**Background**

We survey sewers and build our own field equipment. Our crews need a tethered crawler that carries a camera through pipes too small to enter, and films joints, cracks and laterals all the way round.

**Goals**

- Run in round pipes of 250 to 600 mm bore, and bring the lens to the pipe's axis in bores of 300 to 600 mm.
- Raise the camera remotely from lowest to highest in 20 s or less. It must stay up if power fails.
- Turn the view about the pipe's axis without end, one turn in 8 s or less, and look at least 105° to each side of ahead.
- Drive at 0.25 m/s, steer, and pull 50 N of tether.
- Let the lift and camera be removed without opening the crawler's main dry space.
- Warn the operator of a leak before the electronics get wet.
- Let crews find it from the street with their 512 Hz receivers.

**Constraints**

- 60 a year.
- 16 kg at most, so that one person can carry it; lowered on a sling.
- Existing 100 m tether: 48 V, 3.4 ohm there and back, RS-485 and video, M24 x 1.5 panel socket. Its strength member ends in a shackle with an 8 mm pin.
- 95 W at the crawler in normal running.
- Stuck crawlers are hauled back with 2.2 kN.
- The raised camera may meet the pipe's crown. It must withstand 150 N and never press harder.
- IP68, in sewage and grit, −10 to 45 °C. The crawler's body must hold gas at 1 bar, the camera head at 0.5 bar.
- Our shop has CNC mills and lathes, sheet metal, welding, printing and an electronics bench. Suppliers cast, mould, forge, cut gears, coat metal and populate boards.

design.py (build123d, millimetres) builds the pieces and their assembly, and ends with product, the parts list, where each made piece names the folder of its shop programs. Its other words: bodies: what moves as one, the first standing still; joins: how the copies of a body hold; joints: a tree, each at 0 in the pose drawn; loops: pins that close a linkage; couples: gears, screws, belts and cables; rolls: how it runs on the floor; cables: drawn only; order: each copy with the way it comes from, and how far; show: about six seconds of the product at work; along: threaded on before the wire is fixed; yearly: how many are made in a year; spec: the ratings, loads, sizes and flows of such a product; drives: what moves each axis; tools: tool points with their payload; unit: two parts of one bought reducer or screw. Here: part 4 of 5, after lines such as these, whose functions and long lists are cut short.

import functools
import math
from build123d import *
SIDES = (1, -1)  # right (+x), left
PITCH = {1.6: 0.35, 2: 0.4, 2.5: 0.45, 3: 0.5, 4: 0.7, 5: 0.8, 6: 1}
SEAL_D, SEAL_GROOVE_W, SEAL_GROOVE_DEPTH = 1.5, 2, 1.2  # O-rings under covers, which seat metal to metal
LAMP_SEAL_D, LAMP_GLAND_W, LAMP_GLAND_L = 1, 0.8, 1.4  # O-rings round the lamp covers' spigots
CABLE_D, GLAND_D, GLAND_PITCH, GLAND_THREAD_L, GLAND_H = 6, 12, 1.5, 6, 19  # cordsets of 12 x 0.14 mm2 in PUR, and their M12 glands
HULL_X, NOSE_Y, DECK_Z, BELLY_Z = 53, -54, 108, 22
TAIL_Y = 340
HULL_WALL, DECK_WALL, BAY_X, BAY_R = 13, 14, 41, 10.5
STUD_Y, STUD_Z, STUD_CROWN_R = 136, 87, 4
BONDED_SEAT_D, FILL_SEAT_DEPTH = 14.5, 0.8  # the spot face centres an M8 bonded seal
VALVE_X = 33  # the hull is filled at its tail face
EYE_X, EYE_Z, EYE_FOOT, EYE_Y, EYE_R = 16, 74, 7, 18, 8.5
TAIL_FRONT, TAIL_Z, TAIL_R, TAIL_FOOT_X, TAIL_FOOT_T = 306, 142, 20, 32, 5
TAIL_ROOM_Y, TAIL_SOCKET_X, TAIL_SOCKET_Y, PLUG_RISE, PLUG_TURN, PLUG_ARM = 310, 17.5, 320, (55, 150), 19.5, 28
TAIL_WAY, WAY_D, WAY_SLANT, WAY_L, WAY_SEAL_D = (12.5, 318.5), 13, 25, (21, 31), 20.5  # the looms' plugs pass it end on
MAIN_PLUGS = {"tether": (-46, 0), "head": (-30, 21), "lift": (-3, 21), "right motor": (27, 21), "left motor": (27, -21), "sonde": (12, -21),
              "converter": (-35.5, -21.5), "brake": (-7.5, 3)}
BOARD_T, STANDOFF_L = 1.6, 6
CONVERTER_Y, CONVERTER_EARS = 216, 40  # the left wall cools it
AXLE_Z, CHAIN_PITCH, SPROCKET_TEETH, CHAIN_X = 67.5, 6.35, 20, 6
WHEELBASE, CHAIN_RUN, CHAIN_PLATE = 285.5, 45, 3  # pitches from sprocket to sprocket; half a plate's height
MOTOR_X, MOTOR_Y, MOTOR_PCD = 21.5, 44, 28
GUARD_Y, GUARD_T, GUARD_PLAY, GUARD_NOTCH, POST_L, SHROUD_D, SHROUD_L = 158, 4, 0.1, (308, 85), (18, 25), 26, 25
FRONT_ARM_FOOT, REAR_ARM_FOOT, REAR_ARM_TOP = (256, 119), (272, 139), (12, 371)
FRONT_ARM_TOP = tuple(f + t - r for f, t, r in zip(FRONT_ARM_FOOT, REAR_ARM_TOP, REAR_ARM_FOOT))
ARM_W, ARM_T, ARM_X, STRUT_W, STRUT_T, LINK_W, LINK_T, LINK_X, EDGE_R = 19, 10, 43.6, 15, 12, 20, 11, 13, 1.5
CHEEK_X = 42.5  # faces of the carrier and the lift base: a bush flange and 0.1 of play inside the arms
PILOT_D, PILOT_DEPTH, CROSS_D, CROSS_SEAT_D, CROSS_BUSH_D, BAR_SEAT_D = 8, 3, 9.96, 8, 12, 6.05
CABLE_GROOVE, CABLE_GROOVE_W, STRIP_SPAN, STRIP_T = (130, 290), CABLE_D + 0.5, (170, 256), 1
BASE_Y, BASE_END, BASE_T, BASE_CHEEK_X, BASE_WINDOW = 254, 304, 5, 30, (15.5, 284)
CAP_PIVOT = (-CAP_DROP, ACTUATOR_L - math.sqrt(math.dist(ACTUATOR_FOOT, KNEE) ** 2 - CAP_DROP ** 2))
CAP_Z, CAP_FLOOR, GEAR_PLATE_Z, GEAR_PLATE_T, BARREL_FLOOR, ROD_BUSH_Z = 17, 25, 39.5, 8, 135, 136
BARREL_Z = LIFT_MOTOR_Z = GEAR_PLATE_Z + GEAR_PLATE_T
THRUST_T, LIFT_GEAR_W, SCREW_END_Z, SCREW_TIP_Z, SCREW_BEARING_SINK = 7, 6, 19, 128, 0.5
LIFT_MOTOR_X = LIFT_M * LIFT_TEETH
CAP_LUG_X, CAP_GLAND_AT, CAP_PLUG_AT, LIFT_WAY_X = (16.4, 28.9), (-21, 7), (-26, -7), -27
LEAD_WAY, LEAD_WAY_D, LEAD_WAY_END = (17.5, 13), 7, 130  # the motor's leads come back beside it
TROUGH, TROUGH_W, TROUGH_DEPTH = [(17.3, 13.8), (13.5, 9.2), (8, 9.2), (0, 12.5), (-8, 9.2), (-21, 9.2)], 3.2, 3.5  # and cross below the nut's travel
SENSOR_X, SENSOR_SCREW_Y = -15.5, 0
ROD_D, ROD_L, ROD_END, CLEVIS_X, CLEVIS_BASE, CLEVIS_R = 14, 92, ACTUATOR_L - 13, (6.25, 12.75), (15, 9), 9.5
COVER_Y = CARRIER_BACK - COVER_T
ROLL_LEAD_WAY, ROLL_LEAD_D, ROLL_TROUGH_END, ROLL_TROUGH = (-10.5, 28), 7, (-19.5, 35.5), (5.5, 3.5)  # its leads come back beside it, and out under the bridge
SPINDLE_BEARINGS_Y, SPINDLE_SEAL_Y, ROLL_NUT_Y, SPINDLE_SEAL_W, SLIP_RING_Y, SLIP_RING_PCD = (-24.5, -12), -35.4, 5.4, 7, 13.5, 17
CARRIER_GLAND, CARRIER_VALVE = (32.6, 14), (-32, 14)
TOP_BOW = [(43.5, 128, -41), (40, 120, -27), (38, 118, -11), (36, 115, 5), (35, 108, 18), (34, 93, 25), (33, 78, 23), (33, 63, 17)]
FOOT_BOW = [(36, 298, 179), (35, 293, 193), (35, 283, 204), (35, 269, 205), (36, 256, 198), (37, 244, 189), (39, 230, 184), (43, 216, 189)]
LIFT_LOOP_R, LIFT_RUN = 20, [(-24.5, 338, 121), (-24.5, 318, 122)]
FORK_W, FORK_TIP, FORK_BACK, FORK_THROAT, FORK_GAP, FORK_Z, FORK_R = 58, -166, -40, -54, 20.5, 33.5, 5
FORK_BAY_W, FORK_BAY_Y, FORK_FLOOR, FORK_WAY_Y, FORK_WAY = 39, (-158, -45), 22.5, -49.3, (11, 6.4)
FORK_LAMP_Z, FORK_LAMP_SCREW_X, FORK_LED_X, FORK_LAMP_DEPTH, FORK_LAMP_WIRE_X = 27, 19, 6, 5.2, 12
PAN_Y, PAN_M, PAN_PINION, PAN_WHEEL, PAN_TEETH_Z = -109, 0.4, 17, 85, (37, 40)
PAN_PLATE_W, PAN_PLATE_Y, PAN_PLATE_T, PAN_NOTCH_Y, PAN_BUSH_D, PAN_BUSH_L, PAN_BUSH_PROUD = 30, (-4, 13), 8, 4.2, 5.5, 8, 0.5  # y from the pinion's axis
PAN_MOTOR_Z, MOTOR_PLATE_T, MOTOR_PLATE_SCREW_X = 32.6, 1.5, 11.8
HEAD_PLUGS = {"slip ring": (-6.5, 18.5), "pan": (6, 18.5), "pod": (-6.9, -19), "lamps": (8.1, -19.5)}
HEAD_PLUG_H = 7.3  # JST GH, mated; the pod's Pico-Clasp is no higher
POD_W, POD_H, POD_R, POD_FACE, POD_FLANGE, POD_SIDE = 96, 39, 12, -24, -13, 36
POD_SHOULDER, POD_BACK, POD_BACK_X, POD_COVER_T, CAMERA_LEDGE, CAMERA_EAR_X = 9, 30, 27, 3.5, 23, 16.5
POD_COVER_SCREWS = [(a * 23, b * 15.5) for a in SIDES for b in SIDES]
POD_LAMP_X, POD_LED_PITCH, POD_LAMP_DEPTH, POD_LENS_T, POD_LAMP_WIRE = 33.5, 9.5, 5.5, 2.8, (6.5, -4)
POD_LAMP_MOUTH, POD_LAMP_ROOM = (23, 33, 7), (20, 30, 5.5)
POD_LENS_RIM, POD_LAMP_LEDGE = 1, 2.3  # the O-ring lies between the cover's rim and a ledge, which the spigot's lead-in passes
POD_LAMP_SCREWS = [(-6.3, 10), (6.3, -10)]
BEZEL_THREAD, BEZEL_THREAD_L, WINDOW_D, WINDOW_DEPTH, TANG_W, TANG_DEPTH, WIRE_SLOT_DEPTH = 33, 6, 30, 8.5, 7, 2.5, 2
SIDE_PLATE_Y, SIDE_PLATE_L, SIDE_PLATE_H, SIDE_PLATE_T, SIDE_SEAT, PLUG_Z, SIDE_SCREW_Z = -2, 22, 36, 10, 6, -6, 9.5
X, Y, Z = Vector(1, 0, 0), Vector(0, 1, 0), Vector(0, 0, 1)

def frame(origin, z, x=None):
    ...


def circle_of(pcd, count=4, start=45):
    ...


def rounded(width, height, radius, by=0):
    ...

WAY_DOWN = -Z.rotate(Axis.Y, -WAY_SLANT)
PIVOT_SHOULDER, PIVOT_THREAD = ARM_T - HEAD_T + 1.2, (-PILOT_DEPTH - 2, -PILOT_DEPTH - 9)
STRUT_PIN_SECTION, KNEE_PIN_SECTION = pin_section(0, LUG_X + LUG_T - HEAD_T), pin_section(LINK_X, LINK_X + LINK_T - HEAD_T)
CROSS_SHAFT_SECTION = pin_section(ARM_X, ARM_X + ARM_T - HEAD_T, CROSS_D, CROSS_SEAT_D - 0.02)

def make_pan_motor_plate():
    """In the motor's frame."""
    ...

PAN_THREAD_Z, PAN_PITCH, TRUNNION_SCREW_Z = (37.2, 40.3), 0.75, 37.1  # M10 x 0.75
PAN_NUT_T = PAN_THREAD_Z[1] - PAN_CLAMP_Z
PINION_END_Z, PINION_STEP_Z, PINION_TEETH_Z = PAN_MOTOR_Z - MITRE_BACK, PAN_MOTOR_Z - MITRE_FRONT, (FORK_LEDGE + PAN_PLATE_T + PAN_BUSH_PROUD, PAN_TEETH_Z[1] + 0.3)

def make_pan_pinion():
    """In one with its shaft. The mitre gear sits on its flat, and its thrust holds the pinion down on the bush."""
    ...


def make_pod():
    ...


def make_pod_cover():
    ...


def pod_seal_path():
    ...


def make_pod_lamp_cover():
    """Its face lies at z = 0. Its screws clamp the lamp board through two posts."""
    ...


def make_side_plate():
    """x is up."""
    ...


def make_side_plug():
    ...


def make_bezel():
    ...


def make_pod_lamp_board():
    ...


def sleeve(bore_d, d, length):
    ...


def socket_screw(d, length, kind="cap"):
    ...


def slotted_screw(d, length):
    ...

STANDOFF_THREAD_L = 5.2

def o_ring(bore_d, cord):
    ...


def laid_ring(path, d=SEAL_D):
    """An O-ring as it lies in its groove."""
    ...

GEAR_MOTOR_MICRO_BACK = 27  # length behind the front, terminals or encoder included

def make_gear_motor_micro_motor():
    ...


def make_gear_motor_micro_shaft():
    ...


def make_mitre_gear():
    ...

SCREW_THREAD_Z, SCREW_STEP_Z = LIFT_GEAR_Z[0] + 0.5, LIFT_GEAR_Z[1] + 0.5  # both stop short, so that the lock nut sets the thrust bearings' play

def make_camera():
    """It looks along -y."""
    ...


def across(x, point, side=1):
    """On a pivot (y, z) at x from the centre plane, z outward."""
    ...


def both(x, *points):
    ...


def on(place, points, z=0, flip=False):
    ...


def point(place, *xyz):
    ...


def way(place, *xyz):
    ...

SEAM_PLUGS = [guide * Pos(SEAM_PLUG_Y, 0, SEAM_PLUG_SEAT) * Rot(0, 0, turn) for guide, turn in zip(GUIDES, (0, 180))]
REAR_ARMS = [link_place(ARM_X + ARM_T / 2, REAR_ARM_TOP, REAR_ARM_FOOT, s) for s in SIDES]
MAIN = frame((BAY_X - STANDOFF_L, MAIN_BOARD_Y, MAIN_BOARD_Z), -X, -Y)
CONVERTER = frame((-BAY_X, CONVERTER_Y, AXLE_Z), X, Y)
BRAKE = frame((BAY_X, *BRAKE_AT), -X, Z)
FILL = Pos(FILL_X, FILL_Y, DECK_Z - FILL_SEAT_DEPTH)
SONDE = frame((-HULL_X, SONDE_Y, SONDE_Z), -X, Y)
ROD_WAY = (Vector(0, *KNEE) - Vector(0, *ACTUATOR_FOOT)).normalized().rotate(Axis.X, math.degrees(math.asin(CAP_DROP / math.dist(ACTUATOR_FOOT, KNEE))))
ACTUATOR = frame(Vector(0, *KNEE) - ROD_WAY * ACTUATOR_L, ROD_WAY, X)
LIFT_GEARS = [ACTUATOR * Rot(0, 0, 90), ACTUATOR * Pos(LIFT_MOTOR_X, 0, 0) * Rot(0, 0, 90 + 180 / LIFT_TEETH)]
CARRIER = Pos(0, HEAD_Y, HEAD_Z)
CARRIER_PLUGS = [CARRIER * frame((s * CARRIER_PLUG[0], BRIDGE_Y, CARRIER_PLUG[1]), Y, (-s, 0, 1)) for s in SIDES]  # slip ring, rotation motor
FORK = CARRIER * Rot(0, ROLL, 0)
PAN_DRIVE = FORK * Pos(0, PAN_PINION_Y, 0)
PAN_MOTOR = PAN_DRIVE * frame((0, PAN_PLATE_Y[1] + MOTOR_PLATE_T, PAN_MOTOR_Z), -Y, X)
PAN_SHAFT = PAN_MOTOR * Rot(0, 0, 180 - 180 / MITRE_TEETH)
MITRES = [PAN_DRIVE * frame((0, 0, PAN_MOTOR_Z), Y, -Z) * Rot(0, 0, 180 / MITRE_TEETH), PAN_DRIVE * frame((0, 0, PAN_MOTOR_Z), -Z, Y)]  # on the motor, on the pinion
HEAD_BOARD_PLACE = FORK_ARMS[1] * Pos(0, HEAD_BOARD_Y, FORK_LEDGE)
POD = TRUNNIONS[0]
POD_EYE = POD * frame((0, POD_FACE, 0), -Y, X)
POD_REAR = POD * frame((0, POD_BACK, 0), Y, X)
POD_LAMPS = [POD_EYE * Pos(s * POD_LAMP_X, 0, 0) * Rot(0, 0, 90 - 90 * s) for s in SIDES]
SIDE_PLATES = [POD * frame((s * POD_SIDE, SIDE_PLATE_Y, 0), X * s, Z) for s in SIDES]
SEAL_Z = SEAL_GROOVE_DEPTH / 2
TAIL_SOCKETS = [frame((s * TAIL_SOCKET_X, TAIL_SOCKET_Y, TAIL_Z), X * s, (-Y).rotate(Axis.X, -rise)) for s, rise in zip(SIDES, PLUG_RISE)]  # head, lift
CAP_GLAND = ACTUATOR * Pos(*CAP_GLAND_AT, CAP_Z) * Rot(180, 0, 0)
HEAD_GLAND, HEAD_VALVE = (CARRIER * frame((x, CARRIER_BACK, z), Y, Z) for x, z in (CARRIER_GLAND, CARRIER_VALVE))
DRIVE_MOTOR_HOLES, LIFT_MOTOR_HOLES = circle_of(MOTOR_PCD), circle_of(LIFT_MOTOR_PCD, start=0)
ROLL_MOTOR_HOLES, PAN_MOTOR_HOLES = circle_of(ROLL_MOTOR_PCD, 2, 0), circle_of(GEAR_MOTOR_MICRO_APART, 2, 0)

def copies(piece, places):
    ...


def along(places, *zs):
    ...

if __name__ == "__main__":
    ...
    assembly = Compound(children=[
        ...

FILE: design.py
        PAN_DRIVE * Pos(0, 0, PINION_TEETH_Z[0] - PAN_BUSH_L) * sleeve(4, PAN_BUSH_D, PAN_BUSH_L),  # Pan pinion bush-1
        PAN_DRIVE * Rot(0, 0, 90) * make_pan_pinion(),  # Pan pinion-1
        *copies(make_mitre_gear(), MITRES),  # Mitre gear
        PAN_MOTOR * make_pan_motor_plate(),  # Pan motor plate-1
        *copies(socket_screw(2, 5), on(PAN_MOTOR, circle_of(2 * MOTOR_PLATE_SCREW_X, 2, 0), flip=True)),  # Motor plate screw
        PAN_MOTOR * make_gear_motor_micro_motor(),  # Pan motor-1
        PAN_SHAFT * make_gear_motor_micro_shaft(),  # Pan motor shaft-1
        *copies(socket_screw(1.6, 3), on(PAN_MOTOR, PAN_MOTOR_HOLES, MOTOR_PLATE_T)),  # Pan motor screw
        POD * make_pod(),  # Pod-1
        POD * make_camera(),  # Camera-1
        *copies(socket_screw(2.5, 6), on(POD_REAR, circle_of(2 * CAMERA_EAR_X, 2, 0), CAMERA_LEDGE + 2 - POD_BACK)),  # Camera screw
        POD_REAR * Pos(0, 0, SEAL_Z) * laid_ring(pod_seal_path()),  # Pod O-ring-1
        POD_REAR * make_pod_cover(),  # Pod cover-1
        *copies(socket_screw(2.5, 8), on(POD_REAR, POD_COVER_SCREWS, POD_COVER_T)),  # Pod cover screw
        POD_EYE * Pos(0, 0, -WINDOW_DEPTH - 0.6) * o_ring(26, 1.5),  # Window O-ring-1
        POD_EYE * Pos(0, 0, -WINDOW_DEPTH) * sleeve(0, WINDOW_D, 3),  # Window-1
        POD_EYE * make_bezel(),  # Bezel-1
        *copies(make_pod_lamp_board(), along(POD_LAMPS, -POD_LAMP_DEPTH)),  # Pod lamp board
        *copies(laid_ring(rounded(*POD_LAMP_MOUTH, -LAMP_GLAND_W / 2), LAMP_SEAL_D), along(POD_LAMPS, -(POD_LENS_RIM + POD_LAMP_LEDGE) / 2)),  # Pod lamp O-ring
        *copies(make_pod_lamp_cover(), POD_LAMPS),  # Pod lamp cover
        *copies(slotted_screw(2, 8), [p * Rot(0, 0, 120) for lamp in POD_LAMPS for p in on(lamp, POD_LAMP_SCREWS)]),  # Pod lamp screw
        *copies(make_side_plate(), SIDE_PLATES),  # Side plate
        *copies(o_ring(12, SEAL_D), [p * Pos(PLUG_Z, 0, SEAL_Z) for p in SIDE_PLATES]),  # Side plate O-ring
        *copies(sleeve(8.7, 14, 1), [p * Pos(PLUG_Z, 0, SIDE_SEAT - 1) for p in SIDE_PLATES]),  # Side plug seal
        *copies(make_side_plug(), [p * Pos(PLUG_Z, 0, SIDE_SEAT) for p in SIDE_PLATES]),  # Side plug
        *copies(socket_screw(4, 12), [p * Pos(SIDE_SCREW_Z, 0, SIDE_SEAT) for p in SIDE_PLATES]),  # Side plate screw
    ])


# ---------------------------------------------------------------- product

ALUMINIUM, STAINLESS, BRASS = "aluminium 6061-T6", "stainless steel 316", "brass C360"
SATIN, BLACK, RED = "aluminium", "#151516 anodised aluminium", "#d8281e anodised aluminium"
WHEEL_NAMES = ["right front wheel", "right rear wheel", "left front wheel", "left rear wheel"]


def made(material, finish, *names):
    return {name: {"folder": name.lower().replace(" ", "_"), "material": material, "finish": finish, **({"threads": THREADS[name]} if name in THREADS else {})} for name in names}


def bought(what, material, finish, **more):
    return {"bought": what, "material": material, "finish": finish, **more}


def screws(what, *names):
    return {name: {"bought": what, "finish": "stainless steel", "material": "stainless steel A2"} for name in names}


def thread(male, d, z0, z1, pitch=None, at=(0, 0)):
    return {"male": male, "d": d, "pitch": pitch or PITCH[d], "from": [*at, z0], "to": [*at, z1]}


def unit(what, finish, material="steel", **parts):
    return {name.replace("_", " "): bought(what, material, finish, **more) for name, more in parts.items()}


def tapped_face(grams, holes, d, depth):
    return {"grams": grams, "threads": [thread(False, d, 0, -depth, at=p) for p in holes]}


def all_of(name, count, first=1):
    return [f"{name}-{k}" for k in range(first, first + count)]


def nth(k, *names):
    return [f"{name}-{k}" for name in names]


def put(names, direction=None, travel=30, **more):
    step = {"put": [names] if isinstance(names, str) else names, **more}
    return {**step, "from": list(direction), "travel": travel} if direction else step


def each(names, direction, travel=30):
    return [put(name, direction, travel) for name in names]


def group(name, *steps):
    return {"group": name, "steps": list(steps)}


def rings(name, k):
    return nth(k, name + " inner ring", name + " outer ring")


def hinge(name, base, moves, at, axis=X, **more):
    return {"name": name, "type": "hinge", "on": base, "moves": moves, "at": list(at), "axis": list(axis), **more}


def pin(first, second, at):
    return {"between": [first, second], "at": [0, *at], "axis": list(X)}


HEAD_UP, HEAD_RIGHT = Vector(way(FORK, 0, 0, 1)), Vector(way(FORK, 1, 0, 0))


def cartridge_steps(k, out):
    return [group(f"axle {k}", put(f"Axle-{k}"), put(rings("Axle bearing", k), -out, 50), put(rings("Wheel bearing", k), out, 32)),
            group(f"cartridge {k}", put(f"Cartridge-{k}"), put(f"@axle {k}", out, 70), put(f"Cartridge circlip-{k}", out, 25), put(f"Axle seal-{k}", out, 25),
                  put(f"Cartridge O-ring-{k}", -out, 15))]


def hull_steps(n, out, hull, guard, connector, *electrics):
    front, rear = 2 * n - 1, 2 * n
    return [*cartridge_steps(front, out), *cartridge_steps(rear, out),
            group(f"drive {n}", put(f"Motor bracket-{n}"), put(nth(n, "Needle bearing cup", "Needle bearing needles"), -Y, 15), put(rings("Pinion bearing", n), Y, 10),
                  put(nth(n, "Drive motor", "Drive motor shaft"), Y), put(all_of("Drive motor screw", 4, 4 * n - 3), -Y), put(f"Pinion thrust washer-{n}", -Y), put(f"Bevel pinion-{n}", -Y)),
            group(f"guard {n}", put(guard), put(f"Axle shroud-{n}", out), put(f"Roller nut-{n}", out, 10), *each(nth(n, "Roller washer", "Tension roller", "Roller pin"), -out, 20),
                  put(f"Chain guide-{n}", -out), put(connector, -out), put(all_of("Guide screw", 2, front), -out)),
            group(f"half {n}", put(hull), put(all_of("Bracket dowel", 2, front), -out, 50), put([f"Deck dowel-{n}", f"Deck dowel-{n + 2}"], Z),
                  put(f"@cartridge {front}", out, 60), put(f"@cartridge {rear}", out, 60), put(all_of("Cartridge screw", 8, 8 * n - 7), out),
                  put(f"Bevel key-{n}", Z, 5), put(f"Bevel wheel-{n}", -out, 45), put(f"Axle spacer-{n}", -out, 45), put(f"@drive {n}", -out, 50),
                  put(all_of("Bracket screw", 2, front), -out, 50), put(all_of("Sprocket key", 2, front), Z, 5), *electrics,
                  put(f"@guard {n}", -out, 45), put(all_of("Guard screw", 4, 4 * n - 3), -out), put(all_of("Sprocket", 2, front), -out),
                  put(all_of("Axle circlip", 2, front), -out, 10), put(f"Chain-{n}", in_place="wound"))]  # laid round its sprockets, closed with its link, and set with the roller


def sideways(name, first, travel=25):
    return [put(f"{name}-{first}", X, travel), put(f"{name}-{first + 1}", -X, travel)]


def bushed(name, k, bushes):
    return group(f"{name} {k}", put(f"{name}-{k}"), put([f"Flanged bush-{b + k}" for b in bushes], -X * SIDES[k - 1], 15))


def fork_arm_steps(k, out):
    return [put(f"Trunnion seal-{k}", out, 20), put(rings("Trunnion bearing", k), out, 20), put(all_of("Lamp wire sleeve", 2, 2 * k - 1), -Y, 12),
            *each(nth(k, "Fork lamp board", "Fork lamp O-ring", "Fork lamp cover"), -Y, 12), put(all_of("Fork lamp screw", 2, 2 * k - 1), -Y, 12)]


def fork_cover_steps(k, out):
    return [put(f"Fork O-ring-{k}", out, 12), put(f"Fork cover-{k}", out, 12), put(all_of("Fork cover screw", 8, 8 * k - 7), out, 15)]


ORDER = [
    # Each half is wired and run while it lies open: the tail's three looms go down the way and on to the board before the guard covers it.
    group("tail", put("Tail housing-1"), *sideways("Cable socket", 1), put("Tether socket-1", Y), put("Tail O-ring-1", -Z, 5)),
    *hull_steps(1, X, "Right hull-1", "Chain guard-1", "Seam socket-1", put("Brake resistor-1", -X, 45), put("Brake resistor screw-1", -X, 50), put(all_of("Standoff", 4), -X, 50), put("Main board-1", -X, 45),
                put(all_of("Right guard post", 4), -X, 45), put("@tail", Z, 60), put(all_of("Tail screw", 2), Z, 60)),
    group("sonde", put("Sonde-1"), put("Sonde O-ring-1", X, 10)),
    *hull_steps(2, -X, "Left hull-1", "Left chain guard-1", "Seam plug-1", put("@sonde", -X), put(all_of("Sonde screw", 2), -X), put("Converter-1", X, 45), put(all_of("Converter screw", 2), X, 50),
                put(all_of("Left guard post", 4), X, 50)),
    # Led by the dowels, the seam plug mates as the halves close; no lead is plugged in after that.
    put("@half 1"), put(all_of("Dowel", 2), -X), put("Seal cord-1", -X, 10), put("@half 2", -X), put(all_of("Seam screw", 16), -X, 70), put(all_of("Tail screw", 2, 3), Z, 60),
    *sideways("Lowering stud", 1), put("Fill valve-1", Y), put("Fill cap seal-1", Z), put("Fill cap-1", Z), put("Towing eye-1", Y), put(all_of("Eye screw", 2), Y),
    put("Front lug-1", Z), put(all_of("Lug screw", 4), Z), put("Lift base-1", Z, 60), put(all_of("Base screw", 4), Z, 70),
    put("Lowering bar-1", X, 90), put("Flanged bush-9", -X, 12), put("Flanged bush-10", X, 12),
    group("screw", put(nth(1, "Lead screw", "Lead nut")), put("Nut magnet-1", -ROD_WAY, 100)),
    group("lift drive", put("Gear plate-1"), put("Wire sleeve-1", ROD_WAY, 10), put(rings("Screw bearing", 1), -ROD_WAY, 10), put(nth(1, "Lift motor", "Lift motor shaft"), ROD_WAY),
          put(all_of("Lift motor screw", 4), -ROD_WAY), put("Position sensor-1", ROD_WAY), put("Sensor screw-1", -ROD_WAY),
          put(nth(1, "Thrust bearing seat", "Thrust bearing runner"), ROD_WAY, 90), put("@screw", ROD_WAY, 110), put("Push rod-1", ROD_WAY),
          put(nth(2, "Thrust bearing seat", "Thrust bearing runner"), -ROD_WAY), *each(nth(1, "Screw gear", "Lock nut", "Lift gear"), -ROD_WAY, 20),
          put("Gear set screw-1", way(LIFT_GEARS[1], 1, 0, 0), 10), put("Actuator O-ring-2", ROD_WAY, 170)),
    group("front plate", put("Actuator front plate-1"), put("Rod wiper-1", ROD_WAY, 10)),
    group("barrel", put("Actuator barrel-1"), put("Rod bush-1", ROD_WAY), put("Rod seal-1", ROD_WAY), put("@front plate", ROD_WAY), put(all_of("Front plate screw", 4), ROD_WAY)),
    group("clevis", put("Clevis-1"), *sideways("Clevis bush", 1, 10)),
    # The lift's and the head's cable go through their glands on the bench; then their crimp contacts are pushed into the connectors behind.
    group("cap", put("Actuator cap-1"), put("Cable gland-1", -ROD_WAY, 45), put("Actuator connector-1", ROD_WAY)),
    group("actuator", put("@barrel"), put("@lift drive", -ROD_WAY, 170), put("Actuator O-ring-1", -ROD_WAY, 25), put("@cap", -ROD_WAY),
          put(all_of("Actuator screw seal", 4), -ROD_WAY, 45), put(all_of("Actuator screw", 4), -ROD_WAY, 50), put("@clevis", ROD_WAY), put("Clevis screw-1", ROD_WAY, 40)),
    put("@actuator", ROD_WAY + Z, 70), *sideways("Pivot screw", 9),
    group("strut", put("Strut-1"), put(all_of("Strut bush", 2), X, 15)), put("@strut", Z - Y, 40), put("Strut pin-1", X, 40), *sideways("End screw", 1), put("Knee pin-1", X, 45),
    *[group(f"link {k}", put(f"Upper link-{k}"), put(f"Link bush-{k}", -X * s, 15)) for k, s in enumerate(SIDES, 1)], put("@link 1", X), put("@link 2", -X), *sideways("End screw", 3),
    put("Link spacer-1", Z), put("Cross shaft-1", X, 85), *[bushed(name, k, bushes) for name, bushes in (("Front arm", (0, 4)), ("Rear arm", (2, 6))) for k in (1, 2)],
    put("@Rear arm 1", X), put("@Rear arm 2", -X), *sideways("End screw", 5), *sideways("Pivot screw", 3), put("@Front arm 1", X), put("@Front arm 2", -X), *sideways("Pivot screw", 1),
    *sideways("Arm screw", 1), *sideways("Arm screw", 3),
    group("pod", put("Pod-1"), put("Window O-ring-1", -Y, 12), put("Window-1", -Y, 12), put("Bezel-1", -Y, 12), put(all_of("Pod lamp board", 2), -Y, 12),
          put(all_of("Pod lamp O-ring", 2), -Y, 12), put(all_of("Pod lamp cover", 2), -Y, 12), put(all_of("Pod lamp screw", 4), -Y, 12),
          *[put(f"{name}-{k}", HEAD_RIGHT * s, 20) for k, s in enumerate(SIDES, 1) for name in ("Side plate O-ring", "Side plate", "Side plate screw", "Side plug seal", "Side plug")],
          put("Camera-1", Y, 50), put(all_of("Camera screw", 2), Y), put("Pod O-ring-1", Y), put("Pod cover-1", Y), put(all_of("Pod cover screw", 4), Y), put("Trunnion O-ring-1", HEAD_UP, 10)),
    group("pan motor", put("Pan motor plate-1"), put(nth(1, "Pan motor", "Pan motor shaft"), Y, 15), put(all_of("Pan motor screw", 2), -Y, 10), put("Mitre gear-1", -Y, 10)),
    group("pan drive", put("Pan plate-1"), put("Pan pinion bush-1", HEAD_UP, 10), put("Pan pinion-1", HEAD_UP, 20), put("Mitre gear-2", -HEAD_UP, 10), put("@pan motor", Y, 15),
          put(all_of("Motor plate screw", 2), Y, 10)),
    group("spindle", put("Spindle-1"), put("Spindle O-ring-1", -Y, 10)),
    # The pod's leads pass the wire trunnion with bare crimp contacts, and get their housing in the lower arm, which stays open.
    group("fork", put("Fork-1"), put("@spindle", Y), put(all_of("Spindle screw", 4), Y, 60), *fork_arm_steps(1, HEAD_UP), *fork_arm_steps(2, -HEAD_UP), put("@pod", -Y, 100),
          put("Drive trunnion-1", HEAD_UP), put("Wire trunnion-1", -HEAD_UP), put("Trunnion sleeve-1", -HEAD_UP), put("Pan encoder magnet-1", -HEAD_UP), put(all_of("Pan plate dowel", 2), HEAD_UP),
          put("@pan drive", HEAD_UP), put(all_of("Pan plate screw", 2), HEAD_UP), *each(nth(1, "Trunnion screw", "Pan wheel", "Pan clutch spring", "Pan clutch nut"), HEAD_UP), *fork_cover_steps(1, HEAD_UP)),
    group("bridge", put("Bridge-1"), put(nth(1, "Rotation motor", "Rotation motor shaft"), -Y), put(all_of("Rotation motor screw", 2), Y), put("Rotation pinion-1", Y, 10),
          put(nth(1, "Slip ring stator", "Slip ring rotor"), Y), put(all_of("Slip ring screw", 2), Y), put("Rotor sleeve-1", -Y, 10)),
    group("cover", put("Carrier cover-1"), put("Cable gland-2", Y), put("Fill valve-2", Y), put("Carrier O-ring-1", -Y, 10)),
    # The rotor's plug is drawn through spindle and fork as the bridge goes in; then come the head board and the lower cover.
    group("head", put("Carrier-1"), put(all_of("Bridge dowel", 2), Y), put(rings("Spindle bearing", 2), -Y, 40), put("Bearing spacer-1", -Y), put(rings("Spindle bearing", 1), -Y),
          put("Neck circlip-1", -Y), put("Spindle seal-1", -Y), put("@fork", -Y, 55), *each(["Rotation wheel-1", *all_of("Rotation clutch spring", 3), "Clutch nut-1"], Y, 40),
          put("@bridge", Y, 45), put(all_of("Bridge screw", 2), Y), put("Head board-1", -HEAD_UP), put(all_of("Head board screw", 4), -HEAD_UP), *fork_cover_steps(2, -HEAD_UP),
          put(all_of("Carrier connector", 2), Y), put("@cover", Y), put(all_of("Carrier cover screw", 6), Y)),
    put("@head", -Y, 70), *sideways("Pivot screw", 5), *sideways("Pivot screw", 7), put("Cable strip-1", -X, 10), put(nth(1, "Strip screw", "Short strip screw"), -X, 15), *sideways("Cable plug", 1),
    *[step for k, out in enumerate((X, X, -X, -X), 1) for step in (
        group(f"wheel {k}", put(f"Hub-{k}"), put(f"Tyre-{k}", -out)), put(f"Flinger-{k}", out), put(f"Wheel key-{2 * k - 1}", Z, 5), put(f"Wheel key-{2 * k}", -Z, 5),
        put(f"@wheel {k}", out), put(f"Wheel washer-{k}", out), put(f"Wheel bolt with thread lock-{k}", out))],
]


def route(body, place, *points):
    return [[body, point(place, *p)] for p in points]


def cable(d, colour, *legs):
    return {"d": d, "finish": f"{colour} rubber", "through": [p for leg in legs for p in leg]}


def cores(d, *legs, ends=((), ())):
    """The way out and the way back of a circuit, side by side."""
    return [cable(d, colour, [[body, [round(v + 0.3 * s * d, 3) for v in p]] for leg in legs for body, p in leg], end) for s, colour, end in zip(SIDES, ("red", "black"), ends)]


def lamp_pads(z):
    return [route("fork", FORK, (s * FORK_LAMP_WIRE_X, -150, z), (s * FORK_LAMP_WIRE_X, FORK_TIP + FORK_LAMP_DEPTH, z)) for s in SIDES]


def plug(name):
    return route("hull", MAIN, (*MAIN_PLUGS[name], 14), (*MAIN_PLUGS[name], 8))


def head_plug(name):
    """Its cores leave it downward."""
    return route("fork", HEAD_BOARD_PLACE, (*HEAD_PLUGS[name], HEAD_PLUG_H - 3), (*HEAD_PLUGS[name], HEAD_PLUG_H))


def in_hull(*points):
    return route("hull", Location(), *points)


def lift_loop():
    """From the left plug back, down and forward again, drawing in towards the tail housing."""
    inward_by = TAIL_SOCKET_X + PLUG_TURN + LIFT_RUN[0][0]
    return route("hull", TAIL_SOCKETS[1], *[(PLUG_ARM + 4 + LIFT_LOOP_R * math.sin(k * math.pi / 6), LIFT_LOOP_R * (1 - math.cos(k * math.pi / 6)), PLUG_TURN - inward_by * k / 7) for k in range(1, 8)])


def down_the_tail(dx, dy, z):
    """Through the slanted way, and forward behind the guard."""
    deck = Vector(TAIL_WAY[0] + dx, TAIL_WAY[1] + dy, DECK_Z)
    return in_hull(*[deck + WAY_DOWN * s for s in (-22, 0, 14)], (24 + dx, GUARD_NOTCH[0], z), (25 + dx, WHEELBASE, z))


def from_socket(k):
    return route("hull", TAIL_SOCKETS[k], (0, 0, -9))


def from_plug(k):
    return route("hull", TAIL_SOCKETS[k], (PLUG_ARM - 2, 0, PLUG_TURN), (PLUG_ARM + 2, 0, PLUG_TURN))


def seam_lead(k, x, y):
    return route("hull", SEAM_PLUGS[k], (x, y, -10), (x, y, -13))


TRUNNION_WAY = [(0, 0, z) for z in (-37, -32, -18, -14)]

# Rails (none is shown); in brackets, with every bridge at its limit:
#   48 V, 2.4 A (4.6 A)  from the tether, whose 3.44 ohm leave 40 V (32 V); through the main board's 5 A fuse and two 3 A contacts each of J1, J7 and the seam plug: the converter, 18 to 75 V
#   24 V, 3.5 A (5.7 A)  from the converter, 8.3 A, back through three contacts each and a shunt that the controller reads: wheel bridges (1 A each, limit 1.94 A), lift bridge (0.7 A, limit 1.05 A)
#   12 V, 1.5 A          from the main board's regulator: rotation bridge (0.27 A, limit 0.4 A), sonde, head board, pan bridge (0.07 A, limit 0.09 A), lamps, camera
#   3.3 V                on each board: controllers, RS-485, tilt, pressure and pan sensors, encoders, position sensor
# The converter's two returns are strapped at the converter, so their two contacts carry only the difference of its currents, under 3 A together.
# The stop button is on the surface desk: it cuts the tether's 48 V, and with it every drive.
# Hauled back, the wheel motors feed the 24 V rail. From 28 V a comparator, which lives on that rail, puts the brake resistor (J8) across it: it takes 1.55 A, and the tyres skid at 1.3 A.
# The lift bridge's limit is set by the controller from the position sensor, and is nil without it: 1.05 A (1200 N) folded, 0.2 A raised, so the head presses on a crown with 150 N at most.
# The controller reads that current too, and stops the lift when it stays at the limit.
# Right wheel motor and encoder: main board J2. Left wheel motor and encoder (J3), sonde (J6) and converter (J7): through the seam plug.
# Lift motor, encoder and position sensor: J4, the tail's left socket, lift cable, actuator connector.
# Rotation motor and encoder, and slip ring: J5, the tail's right socket, head cable, one carrier connector each. From the slip ring: head board J1.
# Pan motor: head board J2. Camera and pod lamps: J3, through the wire trunnion. Fork lamps: J4. With 6, 2, 7 and 4 ways, no plug there fits another's socket.
# A Hall sensor at the head board's front edge reads the magnet on the wire trunnion: it gives the pod's own angle, behind the clutch.
# The head board's tilt sensor turns with the fork: it gives the rotation's angle at power-up and after the clutch has slipped. Its pressure sensor watches the head's gas fill.
CABLES = [
    cable(3, "red", in_hull((0, TAIL_Y - 10, TAIL_Z), (0.5, TAIL_WAY[1] + 5, TAIL_Z - 3)), down_the_tail(0, 3, 84), in_hull((21, 272, 80)), plug("tether")),
    cable(3, "grey", from_socket(1), in_hull((-4, TAIL_SOCKET_Y - 2, TAIL_Z - 3)), down_the_tail(-2.5, -2, 87), in_hull((20, 264, 81), (18, 231, 82)), plug("lift")),
    cable(3, "grey", from_socket(0), in_hull((4.5, TAIL_SOCKET_Y - 2, TAIL_Z - 4)), down_the_tail(2.5, -2, 89), in_hull((22, 264, 92.3)), plug("head")),
    cable(3, "black", in_hull((MOTOR_X, MOTOR_Y + 110.5, AXLE_Z + 8), (MOTOR_X - 1, 171, AXLE_Z + 11)), plug("right motor")),
    cable(3, "black", in_hull((-MOTOR_X - 6, MOTOR_Y + 110.5, AXLE_Z), (-MOTOR_X - 4, 164, AXLE_Z)), seam_lead(1, 4, 0)[::-1]),
    cable(3, "black", seam_lead(0, -4, 0), in_hull((20, 179, 55)), plug("left motor")),
    *cores(1.2, route("hull", SONDE, (0, 0, -7), (0, 0, -16)), in_hull((-26, 171, 60)), seam_lead(1, 0, 2.5)[::-1]),
    *cores(1.2, seam_lead(0, 0, 2.5), in_hull((20, 192, 55)), plug("sonde")),
    *cores(1.6, route("hull", CONVERTER, (7 - CONVERTER_EARS, 0, 12), (3 - CONVERTER_EARS, 0, 14)), seam_lead(1, -3, 0)[::-1]),
    *cores(1.6, seam_lead(0, 5, 0), in_hull((19, 206, 73), (19, 226, 78), (19, 246, 72), (19, 251, 54)), plug("converter")),
    *cores(1.2, route("hull", BRAKE, (15.5, 0, 2.5), (19, 0, 3)), in_hull((34, 306, 89), (30, WHEELBASE, 85), (22, 266, 79), (16, 245, 73)), plug("brake")),
    cable(CABLE_D, "black", from_plug(1), lift_loop(), in_hull(*LIFT_RUN), route("actuator", CAP_GLAND, (0, 0, GLAND_H + 12), (0, 0, GLAND_H), (0, 0, -GLAND_THREAD_L))),
    *cores(1, route("actuator", ACTUATOR, (*CAP_GLAND_AT, CAP_Z + GLAND_THREAD_L), (*CAP_GLAND_AT, CAP_FLOOR + 2), (-28, 4, CAP_FLOOR + 5), (CAP_PLUG_AT[0], CAP_PLUG_AT[1] + 3, CAP_FLOOR + 5))),
    *cores(1, route("actuator", ACTUATOR, (CAP_PLUG_AT[0], CAP_PLUG_AT[1] + 3, CAP_FLOOR + 10), (LIFT_WAY_X, 1.5, GEAR_PLATE_Z), (LIFT_WAY_X, 2, BARREL_Z + 1), (-25, 6.5, BARREL_Z + 2.5),
                           *[(x, y, BARREL_Z - TROUGH_DEPTH / 2) for x, y in TROUGH[:0:-1]], *[(*TROUGH[0], z) for z in (BARREL_Z + 1, BARREL_Z + 4, LEAD_WAY_END - 8, LEAD_WAY_END - 4)], (19, 9.5, LEAD_WAY_END + 1),
                           (LIFT_MOTOR_X - 2, 4, LIFT_MOTOR_Z + 81))),
    *cores(0.8, route("actuator", ACTUATOR, (CAP_PLUG_AT[0] - 3, CAP_PLUG_AT[1] + 3, CAP_FLOOR + 10), (LIFT_WAY_X, -1.5, GEAR_PLATE_Z), (LIFT_WAY_X, -1.5, 55), (SENSOR_X - 4, -2, 66))),
    cable(CABLE_D, "black", from_plug(0), in_hull(*FOOT_BOW[:4]), route("rear arms", Location(), *FOOT_BOW[4:]),
          route("rear arms", REAR_ARMS[0], *[(s, 0, (CABLE_GROOVE_W - ARM_T) / 2) for s in (STRIP_SPAN[1], STRIP_SPAN[1] - 12, sum(STRIP_SPAN) / 2, STRIP_SPAN[0] + 12, STRIP_SPAN[0])]),
          route("rear arms", CARRIER, *TOP_BOW[:2]), route("carrier", CARRIER, *TOP_BOW[2:]), route("carrier", HEAD_GLAND, (0, 0, GLAND_H), (0, 0, GLAND_H / 2), (0, 0, -GLAND_THREAD_L))),
    *cores(1, route("carrier", CARRIER, (CARRIER_GLAND[0], COVER_Y - 1.5, CARRIER_GLAND[1]), (34, 16, 16)), route("carrier", CARRIER_PLUGS[0], (-10, 0, 3), (-7, 0, 3))),
    *cores(1, route("carrier", CARRIER_PLUGS[0], (7, 0, 3)), route("carrier", CARRIER, (20.5, 16, 35.5), (19.5, 20.5, 35), (18.5, 21.7, 30), (15, 21.7, 17), (6, 21.5, 6), (1, 18.5, 1), (0, SLIP_RING_Y + 1.2, 0))),
    *cores(0.8, route("carrier", CARRIER, (CARRIER_GLAND[0] - 1, COVER_Y - 1.5, CARRIER_GLAND[1]), (28, 21, 12.5), (20, 21.5, 10), (0, 21.7, 9), (-22, 21.7, 11), (-30, 21, 12), (-34, 16, 16)),
           route("carrier", CARRIER_PLUGS[1], (-10, 0, 3), (-7, 0, 3))),
    *cores(0.8, route("carrier", CARRIER_PLUGS[1], (7, 0, 3)), route("carrier", CARRIER, (-20.5, 12.5, 35.5), (-18.5, 9, 34.7), (-14, 8.7, 31),
                                                                     *[(ROLL_LEAD_WAY[0] - 1, y, ROLL_LEAD_WAY[1]) for y in (5, -5, -28)], (-7.8, -34, 29))),
    *cores(1, route("fork", FORK, (0, -14, 0), (0, -42, 0), (0, FORK_WAY_Y + 1.5, -4), (0, FORK_WAY_Y, -12), (0, FORK_WAY_Y, -FORK_FLOOR), (1, -46.3, -28), (3, -47.5, -34), (5, -49.3, -38.5), (6, -51.3, -39.3)),
           head_plug("slip ring")[::-1]),
    *cores(0.7, head_plug("pan"), route("fork", FORK, (-5.5, -51.3, -39.3), (-4.5, -49.3, -38.5), (-3, -47.5, -34), (-2.5, -46.3, -28), (-2.5, FORK_WAY_Y, -FORK_FLOOR), (-2.5, FORK_WAY_Y, 0), (-2, FORK_WAY_Y, FORK_FLOOR)),
           ends=[route("fork", PAN_MOTOR, (s * 3, -5, 0.5 - GEAR_MOTOR_MICRO_BACK), (s * 4, -0.9, 0.5 - GEAR_MOTOR_MICRO_BACK)) for s in SIDES]),
    *cores(0.7, head_plug("lamps"), route("fork", FORK, (-9.5, -93.5, -39.3), (-13, -102, -37), (-14, -118, -35), (-4, -134, -30)), ends=lamp_pads(-FORK_LAMP_Z)),
    *cores(0.7, head_plug("lamps"), route("fork", FORK, (-7.5, -87.5, -39.3), (-3, -70, -39), (0, -52, -38), (1.5, -47.5, -34), (2.5, -46.3, -28), (2.5, FORK_WAY_Y, -FORK_FLOOR), (2.5, FORK_WAY_Y, 0),
                                                  (2.5, FORK_WAY_Y, FORK_FLOOR), (7, -49.5, 27.5), (10, -52, 30.5), *[(17.7, y, 31) for y in (-64, -70, PAN_Y, -128)], (8, -138, 29)), ends=lamp_pads(FORK_LAMP_Z)),
    *cores(0.9, head_plug("pod"), route("fork", FORK, (6, PAN_Y + 15, -39.5), (1, PAN_Y + 3, -39.7)), route("pod", POD, *TRUNNION_WAY, (0, 4, -11.3), (0, 14, -11.3), (0, CAMERA_LEDGE - 2, -10))),
    *[core for s in SIDES for core in cores(0.7, head_plug("pod"), route("fork", FORK, (6 + s, PAN_Y + 15, -39.5), (1 + s, PAN_Y + 3, -39.7)),
                                            route("pod", POD, *[(s * 0.8, y, z) for _, y, z in TRUNNION_WAY], (s * 4, -1, -11.3), (s * 10, SIDE_PLATE_Y, -11), (s * 13, SIDE_PLATE_Y, -8), (s * 22, SIDE_PLATE_Y, PLUG_Z),
                                                  (s * (POD_LAMP_X - POD_LAMP_WIRE[0]), SIDE_PLATE_Y - 6, POD_LAMP_WIRE[1]), (s * (POD_LAMP_X - POD_LAMP_WIRE[0]), POD_FACE + POD_LAMP_DEPTH, -1.5)))],
]


def hole(place, d, depth, pitch=None):
    """A planned thread in a made piece, down from a place on its face."""
    return {"male": False, "d": d, "pitch": pitch or PITCH[d], "from": point(place, 0, 0, 0), "to": point(place, 0, 0, -depth)}


def pin_threads(section):
    return [thread(False, 4, s * section[-1][1], s * (section[-1][1] - 8.2)) for s in SIDES]

THREADS = {
    "Right hull": [hole(across(HULL_X, (STUD_Y, STUD_Z)), 5, 7.8), hole(FILL, 8, DECK_WALL - FILL_SEAT_DEPTH, 1), hole(frame((VALVE_X, TAIL_Y, EYE_Z), Y), 8, HULL_WALL, 1)],
    "Left hull": [hole(across(HULL_X, (STUD_Y, STUD_Z), -1), 5, 7.8)],
    "Lift base": [hole(p, 6, CHEEK_X - PILOT_DEPTH - BASE_CHEEK_X) for p in both(CHEEK_X - PILOT_DEPTH, FRONT_ARM_FOOT, REAR_ARM_FOOT)],
    "Carrier": [hole(CARRIER.inverse() * p, 6, 10.5) for p in both(CHEEK_X - PILOT_DEPTH, FRONT_ARM_TOP, REAR_ARM_TOP)],
    "Actuator cap": [hole(p, 6, CAP_LUG_X[1] - PILOT_DEPTH - CAP_LUG_X[0]) for p in both(CAP_LUG_X[1] - PILOT_DEPTH, CAP_PIVOT)],
    "Pod": [hole(frame((0, POD_FACE, 0), -Y), BEZEL_THREAD, BEZEL_THREAD_L, 1), hole(frame((0, 0, -POD_H / 2), -Z), 8, 7, 1), *[hole(p, 8, 8.5, 1) for p in both(POD_SIDE, (SIDE_PLATE_Y, PLUG_Z))]],
    "Strut pin": pin_threads(STRUT_PIN_SECTION), "Knee pin": pin_threads(KNEE_PIN_SECTION), "Cross shaft": pin_threads(CROSS_SHAFT_SECTION),
    "Lowering stud": [thread(True, 5, -1.6, -6.5)], "Fill cap": [thread(True, 8, -2, -8, 1)], "Pivot screw": [thread(True, 6, *PIVOT_THREAD)], "End screw": [thread(True, 4, -1.4, -7)],
    "Roller pin": [thread(True, 4, -1.4, -7)],
    "Push rod": [thread(True, ROD_D, 0, 6, 1)], "Spindle": [thread(True, 17, 4.5, 9.5, 1)], "Clutch nut": [thread(False, 17, 0, 4, 1)],
    "Drive trunnion": [thread(True, 10, *PAN_THREAD_Z, PAN_PITCH)], "Pan clutch nut": [thread(False, 10, 0, PAN_NUT_T, PAN_PITCH)],
    "Wire trunnion": [thread(True, 8, 13, POD_H / 2 - 1.6, 1)], "Side plug": [thread(True, 8, -2, -13, 1)], "Bezel": [thread(True, BEZEL_THREAD, -1.5, 3 - WINDOW_DEPTH, 1)],
}

product = {
    "name": "Sewer inspection crawler with camera lift",
    "yearly": 60,
    "pieces": {
        **made(ALUMINIUM, SATIN, "Right hull", "Left hull", "Cartridge", "Chain guard", "Left chain guard", "Axle spacer", "Motor bracket", "Tail housing", "Front lug", "Front arm", "Rear arm",
               "Strut", "Upper link", "Link spacer", "Clevis", "Bridge", "Bearing spacer", "Pan plate"),
        **made(ALUMINIUM, BLACK, "Lift base", "Actuator barrel", "Actuator front plate", "Gear plate", "Actuator cap", "Carrier", "Carrier cover", "Fork", "Fork cover", "Pod", "Pod cover"),
        **made(ALUMINIUM, RED, "Side plate", "Side plug"),
        **made(ALUMINIUM, "#f0efe6 paint", "Hub"),
        **made(STAINLESS, "stainless steel", "Axle", "Lowering stud", "Fill cap", "Towing eye", "Pivot screw", "End screw", "Strut pin", "Knee pin", "Cross shaft", "Lowering bar",
               "Push rod", "Spindle", "Drive trunnion", "Wire trunnion", "Bezel", "Roller pin", "Wheel washer", "Flinger"),
        **made("acetal (POM)", "white plastic", "Chain guide"),
        **made("stainless steel 304", "stainless steel", "Cable strip", "Pan motor plate"),
        **made("steel C45", "steel", "Lift gear", "Screw gear", "Rotation pinion", "Pan pinion"),
        **made(BRASS, "brass", "Rotation wheel", "Pan wheel", "Clutch nut", "Pan clutch nut"),
        **made("rubber NBR", "black rubber", "Tyre"),
        **made("PC", "clear", "Fork lamp cover", "Pod lamp cover"),
        **made("FR4", "green", "Main board", "Head board"),
        **made("FR4", "black", "Pod lamp board"),
        **made("FR4", "white", "Fork lamp board"),
        **screws("ISO4762 M1.6x3", "Pan motor screw"), **screws("ISO4762 M2x4", "Slip ring screw"), **screws("ISO10642 M2x5", "Rotation motor screw"),
        **screws("ISO4762 M2x5", "Head board screw", "Motor plate screw"),
        **screws("ISO4762 M2.5x6", "Camera screw"), **screws("ISO4762 M2.5x8", "Fork cover screw", "Pod cover screw"), **screws("ISO4762 M2.5x12", "Pan plate screw"),
        **screws("ISO10642 M3x8", "Guard screw"), **screws("ISO7380 M3x12", "Guide screw"), **screws("ISO4762 M3x8", "Sonde screw", "Converter screw", "Lift motor screw", "Sensor screw"),
        **screws("ISO4762 M3x10", "Cartridge screw", "Brake resistor screw"), **screws("ISO4762 M3x12", "Bridge screw"), **screws("ISO4762 M3x14", "Drive motor screw"), **screws("ISO4762 M3x25", "Trunnion screw"),
        **screws("ISO4762 M4x12", "Tail screw", "Lug screw", "Side plate screw"), **screws("ISO4762 M4x16", "Bracket screw"), **screws("ISO4762 M4x40", "Seam screw", "Actuator screw"),
        **screws("ISO4762 M5x14", "Eye screw"), **screws("ISO4762 M5x12", "Base screw"), **screws("ISO7380 M3x10", "Strip screw"), **screws("ISO7380 M3x6", "Short strip screw"),
        **screws("ISO4017 M5x16", "Wheel bolt with thread lock"),
        **screws("ISO10642 M3x10", "Carrier cover screw"), **screws("ISO10642 M3x12", "Spindle screw"), **screws("ISO10642 M5x16", "Clevis screw"),
        **screws("ISO4026 M3x5", "Gear set screw"), **screws("ISO4026 M3x8", "Arm screw"), **screws("ISO7040 M6", "Lock nut"),
        **screws("ISO2338 4x14", "Dowel"), **screws("ISO2338 4x10", "Bracket dowel", "Deck dowel"), **screws("ISO2338 3x6", "Bridge dowel", "Pan plate dowel"),
        **{name: bought(f"slotted pan head screw ISO 1580 M{d} x {length}", "stainless steel", "stainless steel", threads=[thread(True, d, 0, -length)]) for name, d, length in (
            ("Front plate screw", 4, 14), ("Fork lamp screw", 2.5, 8))},
        "Pod lamp screw": bought("slotted pan head sealing screw M2 x 8, O-ring under the head", "brass", "brass", threads=[thread(True, 2, 0, -8)]),
        "Roller washer": bought("large washer ISO7093 M4, 12 x 1", "stainless steel", "stainless steel"),
        "Roller nut": bought("T-slot nut DIN 508, M4, slot 5", "steel", "blackened steel", threads=[thread(False, 4, 3.5, -3)]),
        "Tension roller": bought("sintered bronze bush 8 x 12 x 8, oiled", "bronze", "bronze"),
        "Axle shroud": bought("aluminium tube 26 x 1, 25 long", "aluminium", "aluminium"),
        **{name: bought(f"hexagon standoff M3 x {length}, male and female", "brass", "nickel", threads=[thread(True, 3, 0, -6), thread(False, 3, length, length - STANDOFF_THREAD_L)])
           for name, length in (("Standoff", STANDOFF_L), ("Right guard post", POST_L[0]), ("Left guard post", POST_L[1]))},
        **{name: bought("parallel key DIN6885 A 4 x 4 x 10", "steel C45", "steel") for name in ("Sprocket key", "Bevel key")},
        "Wheel key": bought("parallel key DIN6885 B 4 x 4 x 10", "stainless steel", "stainless steel"),
        **{name: bought(what, "spring steel", "blackened steel", flexible=True) for name, what in (
            ("Cartridge circlip", "bore circlip DIN 472 30 x 1.2"), ("Neck circlip", "bore circlip DIN 472 32 x 1.2"), ("Axle circlip", "shaft circlip DIN 471 12 x 1"),
            ("Rotation clutch spring", "disc spring for bearing 6001, 27.7 x 17.3 x 0.4, FREE 1.1, 80 N"), ("Pan clutch spring", "disc spring DIN 2093 C, 20 x 10.2 x 0.5, FREE 1.15, 254 N"))},
        **{f"{name} {part} ring": {"bought": f"BEARING {size}"} for part in ("inner", "outer") for name, size in (
            ("Axle bearing", 6902), ("Wheel bearing", 6903), ("Pinion bearing", 6801), ("Spindle bearing", 6804), ("Trunnion bearing", 6801), ("Screw bearing", 688))},
        **unit("thrust ball bearing F8-19M, 8 x 19 x 7", "steel", Thrust_bearing_seat={"grams": 4}, Thrust_bearing_runner={"grams": 4}),
        **unit("drawn cup needle bearing HK1210, 12 x 16 x 10", "steel", Needle_bearing_cup={"grams": 2.53}, Needle_bearing_needles={"grams": 2.07}),
        "Pinion thrust washer": bought("plain thrust washer 12 x 24 x 1.5, bronze with PTFE", "bronze", "bronze"),
        **{name: bought(what, "acetal (POM) with PTFE", "dark grey plastic") for name, what in (
            ("Flanged bush", "flanged plain bush 8 x 10 x 8, flange 15, plastic"), ("Strut bush", "plain bush 8 x 10 x 12, plastic"), ("Link bush", "flanged plain bush 10 x 12 x 10, flange 18, plastic"),
            ("Clevis bush", "plain bush 8 x 10 x 6, plastic"), ("Rod bush", "plain bush 14 x 16 x 6, plastic"), ("Pan pinion bush", "plain bush 4 x 5.5 x 8, plastic"))},
        **{name: bought(what, "rubber NBR", "black rubber") for name, what in (
            ("Seal cord", "O-ring 265 x 2, nbr"), ("Cartridge O-ring", "O-ring 33.5 x 1.5, nbr"), ("Spindle O-ring", "O-ring 15.5 x 1.5, nbr"), ("Tail O-ring", "O-ring 19 x 1.5, nbr"),
            ("Window O-ring", "O-ring 26 x 1.5, nbr"), ("Rod seal", "rod seal 14 x 22 x 5, u-cup"), ("Rod wiper", "wiper seal 14 x 22 x 3/4, cased, to press in, nbr"), ("Trunnion seal", "X-ring seal 10.82 x 1.78, AS568-013, nbr"))},
        **{name: bought(f"rotary shaft seal {size}, two sprung lips back to back, pressure type for 5 bar, nbr", "rubber NBR", "black rubber") for name, size in (
            ("Axle seal", "17 x 30 x 7"), ("Spindle seal", "24 x 35 x 7"))},
        **{name: bought(f"O-ring {size}, nbr", "rubber NBR", "black rubber") for name, size in (
            ("Actuator O-ring", "62 x 1.5"), ("Carrier O-ring", "74 x 1.5"), ("Fork O-ring", "97 x 1.5"), ("Pod O-ring", "42 x 1.5"), ("Side plate O-ring", "12 x 1.5"), ("Trunnion O-ring", "4 x 1"),
            ("Fork lamp O-ring", "22 x 1"), ("Pod lamp O-ring", "29.5 x 1"), ("Sonde O-ring", "7.5 x 1.5"))},
        **{name: bought(f"silicone sleeve {size}", "silicone", "white rubber") for name, size in (
            ("Wire sleeve", "10 x 12"), ("Lamp wire sleeve", "2 x 3"), ("Trunnion sleeve", "3.5 x 4.5"), ("Rotor sleeve", "5.6 x 10.5, slit"))},
        **{name: bought(f"bonded seal {size}, nitrile", "stainless steel", "stainless steel") for name, size in (
            ("Fill cap seal", "M8, 8.7 x 14 x 1"), ("Side plug seal", "M8, 8.7 x 14 x 1"), ("Actuator screw seal", "M4, 4.5 x 7 x 1"))},
        "Fill valve": bought("tank valve, Schrader 8V1, M8 x 1, with O-ring and sealing cap", "brass, nickel plated", "nickel", grams=10, threads=[thread(True, 8, 0, -4, 1)]),
        "Cable socket": bought("panel socket M12 A, 12 contacts, 30 V, 1.5 A, M16 x 1.5 with O-ring, can be turned to line up, with leads, IP68", "stainless steel", "stainless steel", grams=16,
                               threads=[thread(True, 16, 0, -9, 1.5), thread(False, 12, 4, -5, 1)]),
        "Cable plug": bought("moulded angled cable plug M12 A, 12 pins, 30 V, 1.5 A, IP68", "plastic", "black plastic", grams=14, threads=[thread(True, 12, 4, -4.5, 1)]),
        **{f"Seam {kind}": bought(f"D-sub {kind}, shell E, 15 crimp contacts, 3 A, float mounted to mate blind", "steel", "nickel", grams=7) for kind in ("socket", "plug")},
        **{name: bought(f"keyed wire-to-wire connector pair, {ways} ways, 2 A, on an adhesive pad", "plastic", "white plastic", grams=1) for name, ways in (("Actuator connector", 10), ("Carrier connector", 6))},
        "Converter": bought("DC/DC converter, 18 to 75 V in, 24 V out, 8.3 A, 200 W, potted on a base plate, with leads", "aluminium", "black", grams=130),
        "Brake resistor": bought("power resistor TO-247, 18 ohm, 100 W, insulated back", "plastic", "black plastic", grams=4),
        "Cable gland": bought("brass cable gland M12 x 1.5 with O-ring, cable 3 to 6.5 mm, IP68", "brass, nickel plated", "nickel", grams=13, threads=[thread(True, GLAND_D, 0, -GLAND_THREAD_L, GLAND_PITCH)]),
        "Tether socket": bought("underwater tether socket M24 x 1.5, 8 contacts, 60 V, 8 A, IP68", "stainless steel", "stainless steel", grams=60, threads=[thread(True, 24, 0, -10, 1.5)]),
        **unit("planetary gear motor 36 mm, 100:1, 24 V, 60 rpm, 3 N m, 1 A, with encoder", "steel", Drive_motor=tapped_face(409, DRIVE_MOTOR_HOLES, 3, 7), Drive_motor_shaft={"grams": 20}),
        **unit("planetary gear motor 28 mm, 24 V, 110 rpm, 0.8 N m, encoder", "steel", Lift_motor=tapped_face(190, LIFT_MOTOR_HOLES, 3, 5), Lift_motor_shaft={"grams": 9}),
        **unit("coreless planetary gear motor 17 x 47 mm, 246:1, 12 V, 20 rpm, 0.3 N m, 0.27 A, ball bearings for 30 N, with encoder", "steel",
               Rotation_motor=tapped_face(50, ROLL_MOTOR_HOLES, 2, 3.5), Rotation_motor_shaft={"grams": 1.2}),
        **unit("micro metal gear motor N20, 12 V, 30 rpm", "steel", Pan_motor=tapped_face(8.5, PAN_MOTOR_HOLES, 1.6, 1.5), Pan_motor_shaft={"grams": 1.5}),
        "Mitre gear": bought("mitre bevel gear module 0.5, 30 teeth, D bore 3, hub faced off", "brass", "brass"),
        "Pan encoder magnet": bought("ring magnet 15 x 10 x 5, neodymium, magnetised across", "steel", "nickel", grams=3.7),
        **unit("capsule slip ring 12.5 mm, 12 ways, 2 A", "black plastic", "plastic", Slip_ring_stator={"grams": 6}, Slip_ring_rotor={"grams": 2}),
        "Lead screw": bought("lead screw Tr10x2 with nut, ends machined", "stainless steel", "stainless steel", threads=[thread(True, 6, SCREW_THREAD_Z, SCREW_END_Z)]),
        "Lead nut": bought("lead screw Tr10x2 with nut, ends machined", "bronze", "bronze", threads=[thread(False, ROD_D, 16, 10, 1)]),
        "Bevel wheel": bought("bevel gear module 1.25, 30 teeth, bore 12, keyway 4, hardened", "steel C45", "steel"),
        "Bevel pinion": bought("bevel gear module 1.25, 20 teeth, D bore 8, hub ground 12 h6, case-hardened to 58 HRC", "steel 16MnCr5", "steel"),
        "Sprocket": bought("sprocket 04C-1, 20 teeth, bore 12, keyway 4", "steel C45", "steel"),
        "Chain": bought("roller chain 04C-1, simplex, 110 pitches", "steel", "grey steel", grams=97),
        "Nut magnet": bought("ring magnet 18 x 14 x 3, neodymium, poles on its faces", "steel", "nickel", grams=2.3),
        "Position sensor": bought("magnetic position sensor 3.3 V, 70 mm, with two limit outputs", "plastic", "black plastic", grams=9, threads=[thread(False, 3, 0, 6)]),
        "Sonde": bought("locating sonde 512 Hz, 12 V, 0.5 W, potted in plastic, IP68", "plastic", "black plastic", grams=65),
        "Camera": bought("colour zoom camera module 12 V, 2 W, 20 x 20 x 40", "plastic", "black plastic", grams=35),
        "Window": bought("sapphire window 30 x 3", "glass", "clear", grams=10),
    },
    "bodies": {
        "hull": ["Right hull-1", "Left hull-1"],
        **{name: nth(k, "Axle", "Hub", "Tyre", "Flinger", "Wheel washer", "Wheel bolt with thread lock", "Sprocket key", "Sprocket", "Axle circlip", "Axle bearing inner ring", "Wheel bearing inner ring")
           + all_of("Wheel key", 2, 2 * k - 1) + (nth((k + 1) // 2, "Bevel wheel", "Bevel key") if k % 2 else nth(k // 2, "Axle spacer")) for k, name in enumerate(WHEEL_NAMES, 1)},
        **{f"{side} motor shaft": nth(k, "Drive motor shaft", "Bevel pinion", "Pinion bearing inner ring", "Needle bearing needles", "Pinion thrust washer") for k, side in enumerate(("right", "left"), 1)},
        "rear arms": all_of("Rear arm", 2) + all_of("Flanged bush", 2, 3) + all_of("Flanged bush", 2, 7) + all_of("End screw", 2, 5) + all_of("Arm screw", 2, 3)
        + nth(1, "Cross shaft", "Link spacer", "Cable strip", "Strip screw", "Short strip screw"),
        "right front arm": ["Front arm-1", "Arm screw-1", "Flanged bush-1", "Flanged bush-5"],
        "left front arm": ["Front arm-2", "Arm screw-2", "Flanged bush-2", "Flanged bush-6"],
        "strut": ["Strut-1"] + all_of("Strut bush", 2),
        "upper links": all_of("Upper link", 2) + all_of("Link bush", 2) + all_of("End screw", 2, 3) + ["Knee pin-1"],
        "actuator": nth(1, "Actuator barrel", "Actuator front plate", "Gear plate", "Actuator cap", "Rod bush", "Rod seal", "Rod wiper", "Lift motor", "Screw bearing outer ring", "Actuator connector", "Cable gland",
                        "Position sensor", "Sensor screw", "Wire sleeve") + all_of("Front plate screw", 4) + all_of("Actuator O-ring", 2) + all_of("Actuator screw", 4) + all_of("Lift motor screw", 4)
        + all_of("Actuator screw seal", 4) + all_of("Pivot screw", 2, 9) + all_of("Thrust bearing seat", 2),
        "rod": nth(1, "Push rod", "Lead nut", "Nut magnet", "Clevis", "Clevis screw") + all_of("Clevis bush", 2),
        "lead screw": nth(1, "Lead screw", "Screw gear", "Lock nut", "Screw bearing inner ring") + all_of("Thrust bearing runner", 2),
        "lift motor shaft": nth(1, "Lift motor shaft", "Lift gear", "Gear set screw"),
        "carrier": nth(1, "Carrier", "Carrier cover", "Carrier O-ring", "Bearing spacer", "Neck circlip", "Spindle seal", "Bridge", "Rotation motor", "Slip ring stator") + nth(2, "Cable gland", "Fill valve")
        + all_of("Carrier cover screw", 6) + all_of("Pivot screw", 4, 5) + [c for name in (
            "Spindle bearing outer ring", "Bridge screw", "Bridge dowel", "Carrier connector", "Rotation motor screw", "Slip ring screw") for c in all_of(name, 2)],
        "rotation motor shaft": nth(1, "Rotation motor shaft", "Rotation pinion"),
        "fork": nth(1, "Fork", "Spindle", "Spindle O-ring", "Rotation wheel", "Clutch nut", "Rotor sleeve", "Slip ring rotor", "Head board", "Pan plate", "Pan pinion bush",
                    "Pan motor plate", "Pan motor")
        + all_of("Rotation clutch spring", 3) + all_of("Fork cover screw", 16) + [c for name in ("Spindle screw", "Lamp wire sleeve", "Fork lamp screw", "Head board screw") for c in all_of(name, 4)]
        + [c for name in ("Spindle bearing inner ring", "Fork cover", "Fork O-ring", "Fork lamp board", "Fork lamp cover", "Trunnion seal", "Trunnion bearing outer ring", "Pan plate screw",
                          "Pan plate dowel", "Pan motor screw", "Motor plate screw", "Fork lamp O-ring") for c in all_of(name, 2)],
        "pan motor shaft": nth(1, "Pan motor shaft", "Mitre gear"),
        "pan pinion": ["Pan pinion-1", "Mitre gear-2"],
        "pod": nth(1, "Pod", "Camera", "Pod O-ring", "Pod cover", "Window O-ring", "Window", "Bezel", "Drive trunnion", "Wire trunnion", "Pan wheel", "Pan clutch spring", "Pan clutch nut",
                   "Pan encoder magnet", "Trunnion screw", "Trunnion O-ring", "Trunnion sleeve") + all_of("Pod cover screw", 4) + all_of("Pod lamp screw", 4)
        + [c for name in ("Trunnion bearing inner ring", "Camera screw", "Pod lamp board", "Pod lamp cover", "Pod lamp O-ring", "Side plate", "Side plate O-ring", "Side plug",
                           "Side plug seal", "Side plate screw") for c in all_of(name, 2)],
    },
    "joins": [
        *[[dowel, "Right hull-1", "press"] for dowel in all_of("Dowel", 2)], ["Lowering bar-1", "Lift base-1", "glue"],
        *[[dowel, hull, "press"] for n, hull in enumerate(("Right hull-1", "Left hull-1"), 1) for dowel in (*all_of("Bracket dowel", 2, 2 * n - 1), f"Deck dowel-{n}", f"Deck dowel-{n + 2}")],
        *[[*nth(k, f"{name} bearing inner ring", "Axle"), "press"] for k in range(1, 5) for name in ("Axle", "Wheel")],
        *[join for k in range(1, 5) for join in ([*nth(k, "Axle seal", "Cartridge"), "press"], [*nth(k, "Tyre", "Hub"), "glue"])],
        ["Axle shroud-1", "Chain guard-1", "glue"], ["Axle shroud-2", "Left chain guard-1", "glue"],
        *[[name, "Fork-1", "press"] for name in all_of("Lamp wire sleeve", 4)],
        *[[f"Flanged bush-{k}", eye, "press"] for k, eye in enumerate((all_of("Front arm", 2) + all_of("Rear arm", 2)) * 2 + ["Lift base-1"] * 2, 1)],
        *[[f"{part}-{k}", seat.format(k), how] for k in (1, 2) for part, seat, how in (
            ("Strut bush", "Strut-1", "press"), ("Link bush", "Upper link-{}", "press"), ("Clevis bush", "Clevis-1", "press"),
            ("Trunnion bearing outer ring", "Fork-1", "press"), ("Fork lamp board", "Fork-1", "glue"), ("Bridge dowel", "Carrier-1", "press"), ("Pan plate dowel", "Fork-1", "press"),
            ("Carrier connector", "Carrier-1", "glue"), ("Pinion bearing outer ring", "Motor bracket-{}", "press"), ("Needle bearing cup", "Motor bracket-{}", "press"),
            ("Pinion bearing inner ring", "Bevel pinion-{}", "glue"))],
        *[[*nth(1, first, second), how] for first, second, how in (
            ("Rod bush", "Actuator barrel", "press"), ("Rod wiper", "Actuator front plate", "press"), ("Screw bearing outer ring", "Gear plate", "press"), ("Nut magnet", "Lead nut", "glue"), ("Spindle seal", "Carrier", "press"),
            ("Rotor sleeve", "Spindle", "press"), ("Slip ring rotor", "Rotor sleeve", "press"), ("Wire sleeve", "Gear plate", "press"), ("Trunnion sleeve", "Wire trunnion", "glue"),
            ("Rotation pinion", "Rotation motor shaft", "glue"), ("Mitre gear", "Pan motor shaft", "glue"), ("Actuator connector", "Actuator cap", "glue"),
            ("Pan pinion bush", "Pan plate", "press"), ("Pan encoder magnet", "Wire trunnion", "glue"))], ["Mitre gear-2", "Pan pinion-1", "glue"],
        *[[*nth(1, first, second), "glue"] for first, second in (("Wire trunnion", "Pod"), ("Clutch nut", "Spindle"), ("Pan clutch nut", "Drive trunnion"), ("Push rod", "Lead nut"))],
    ],
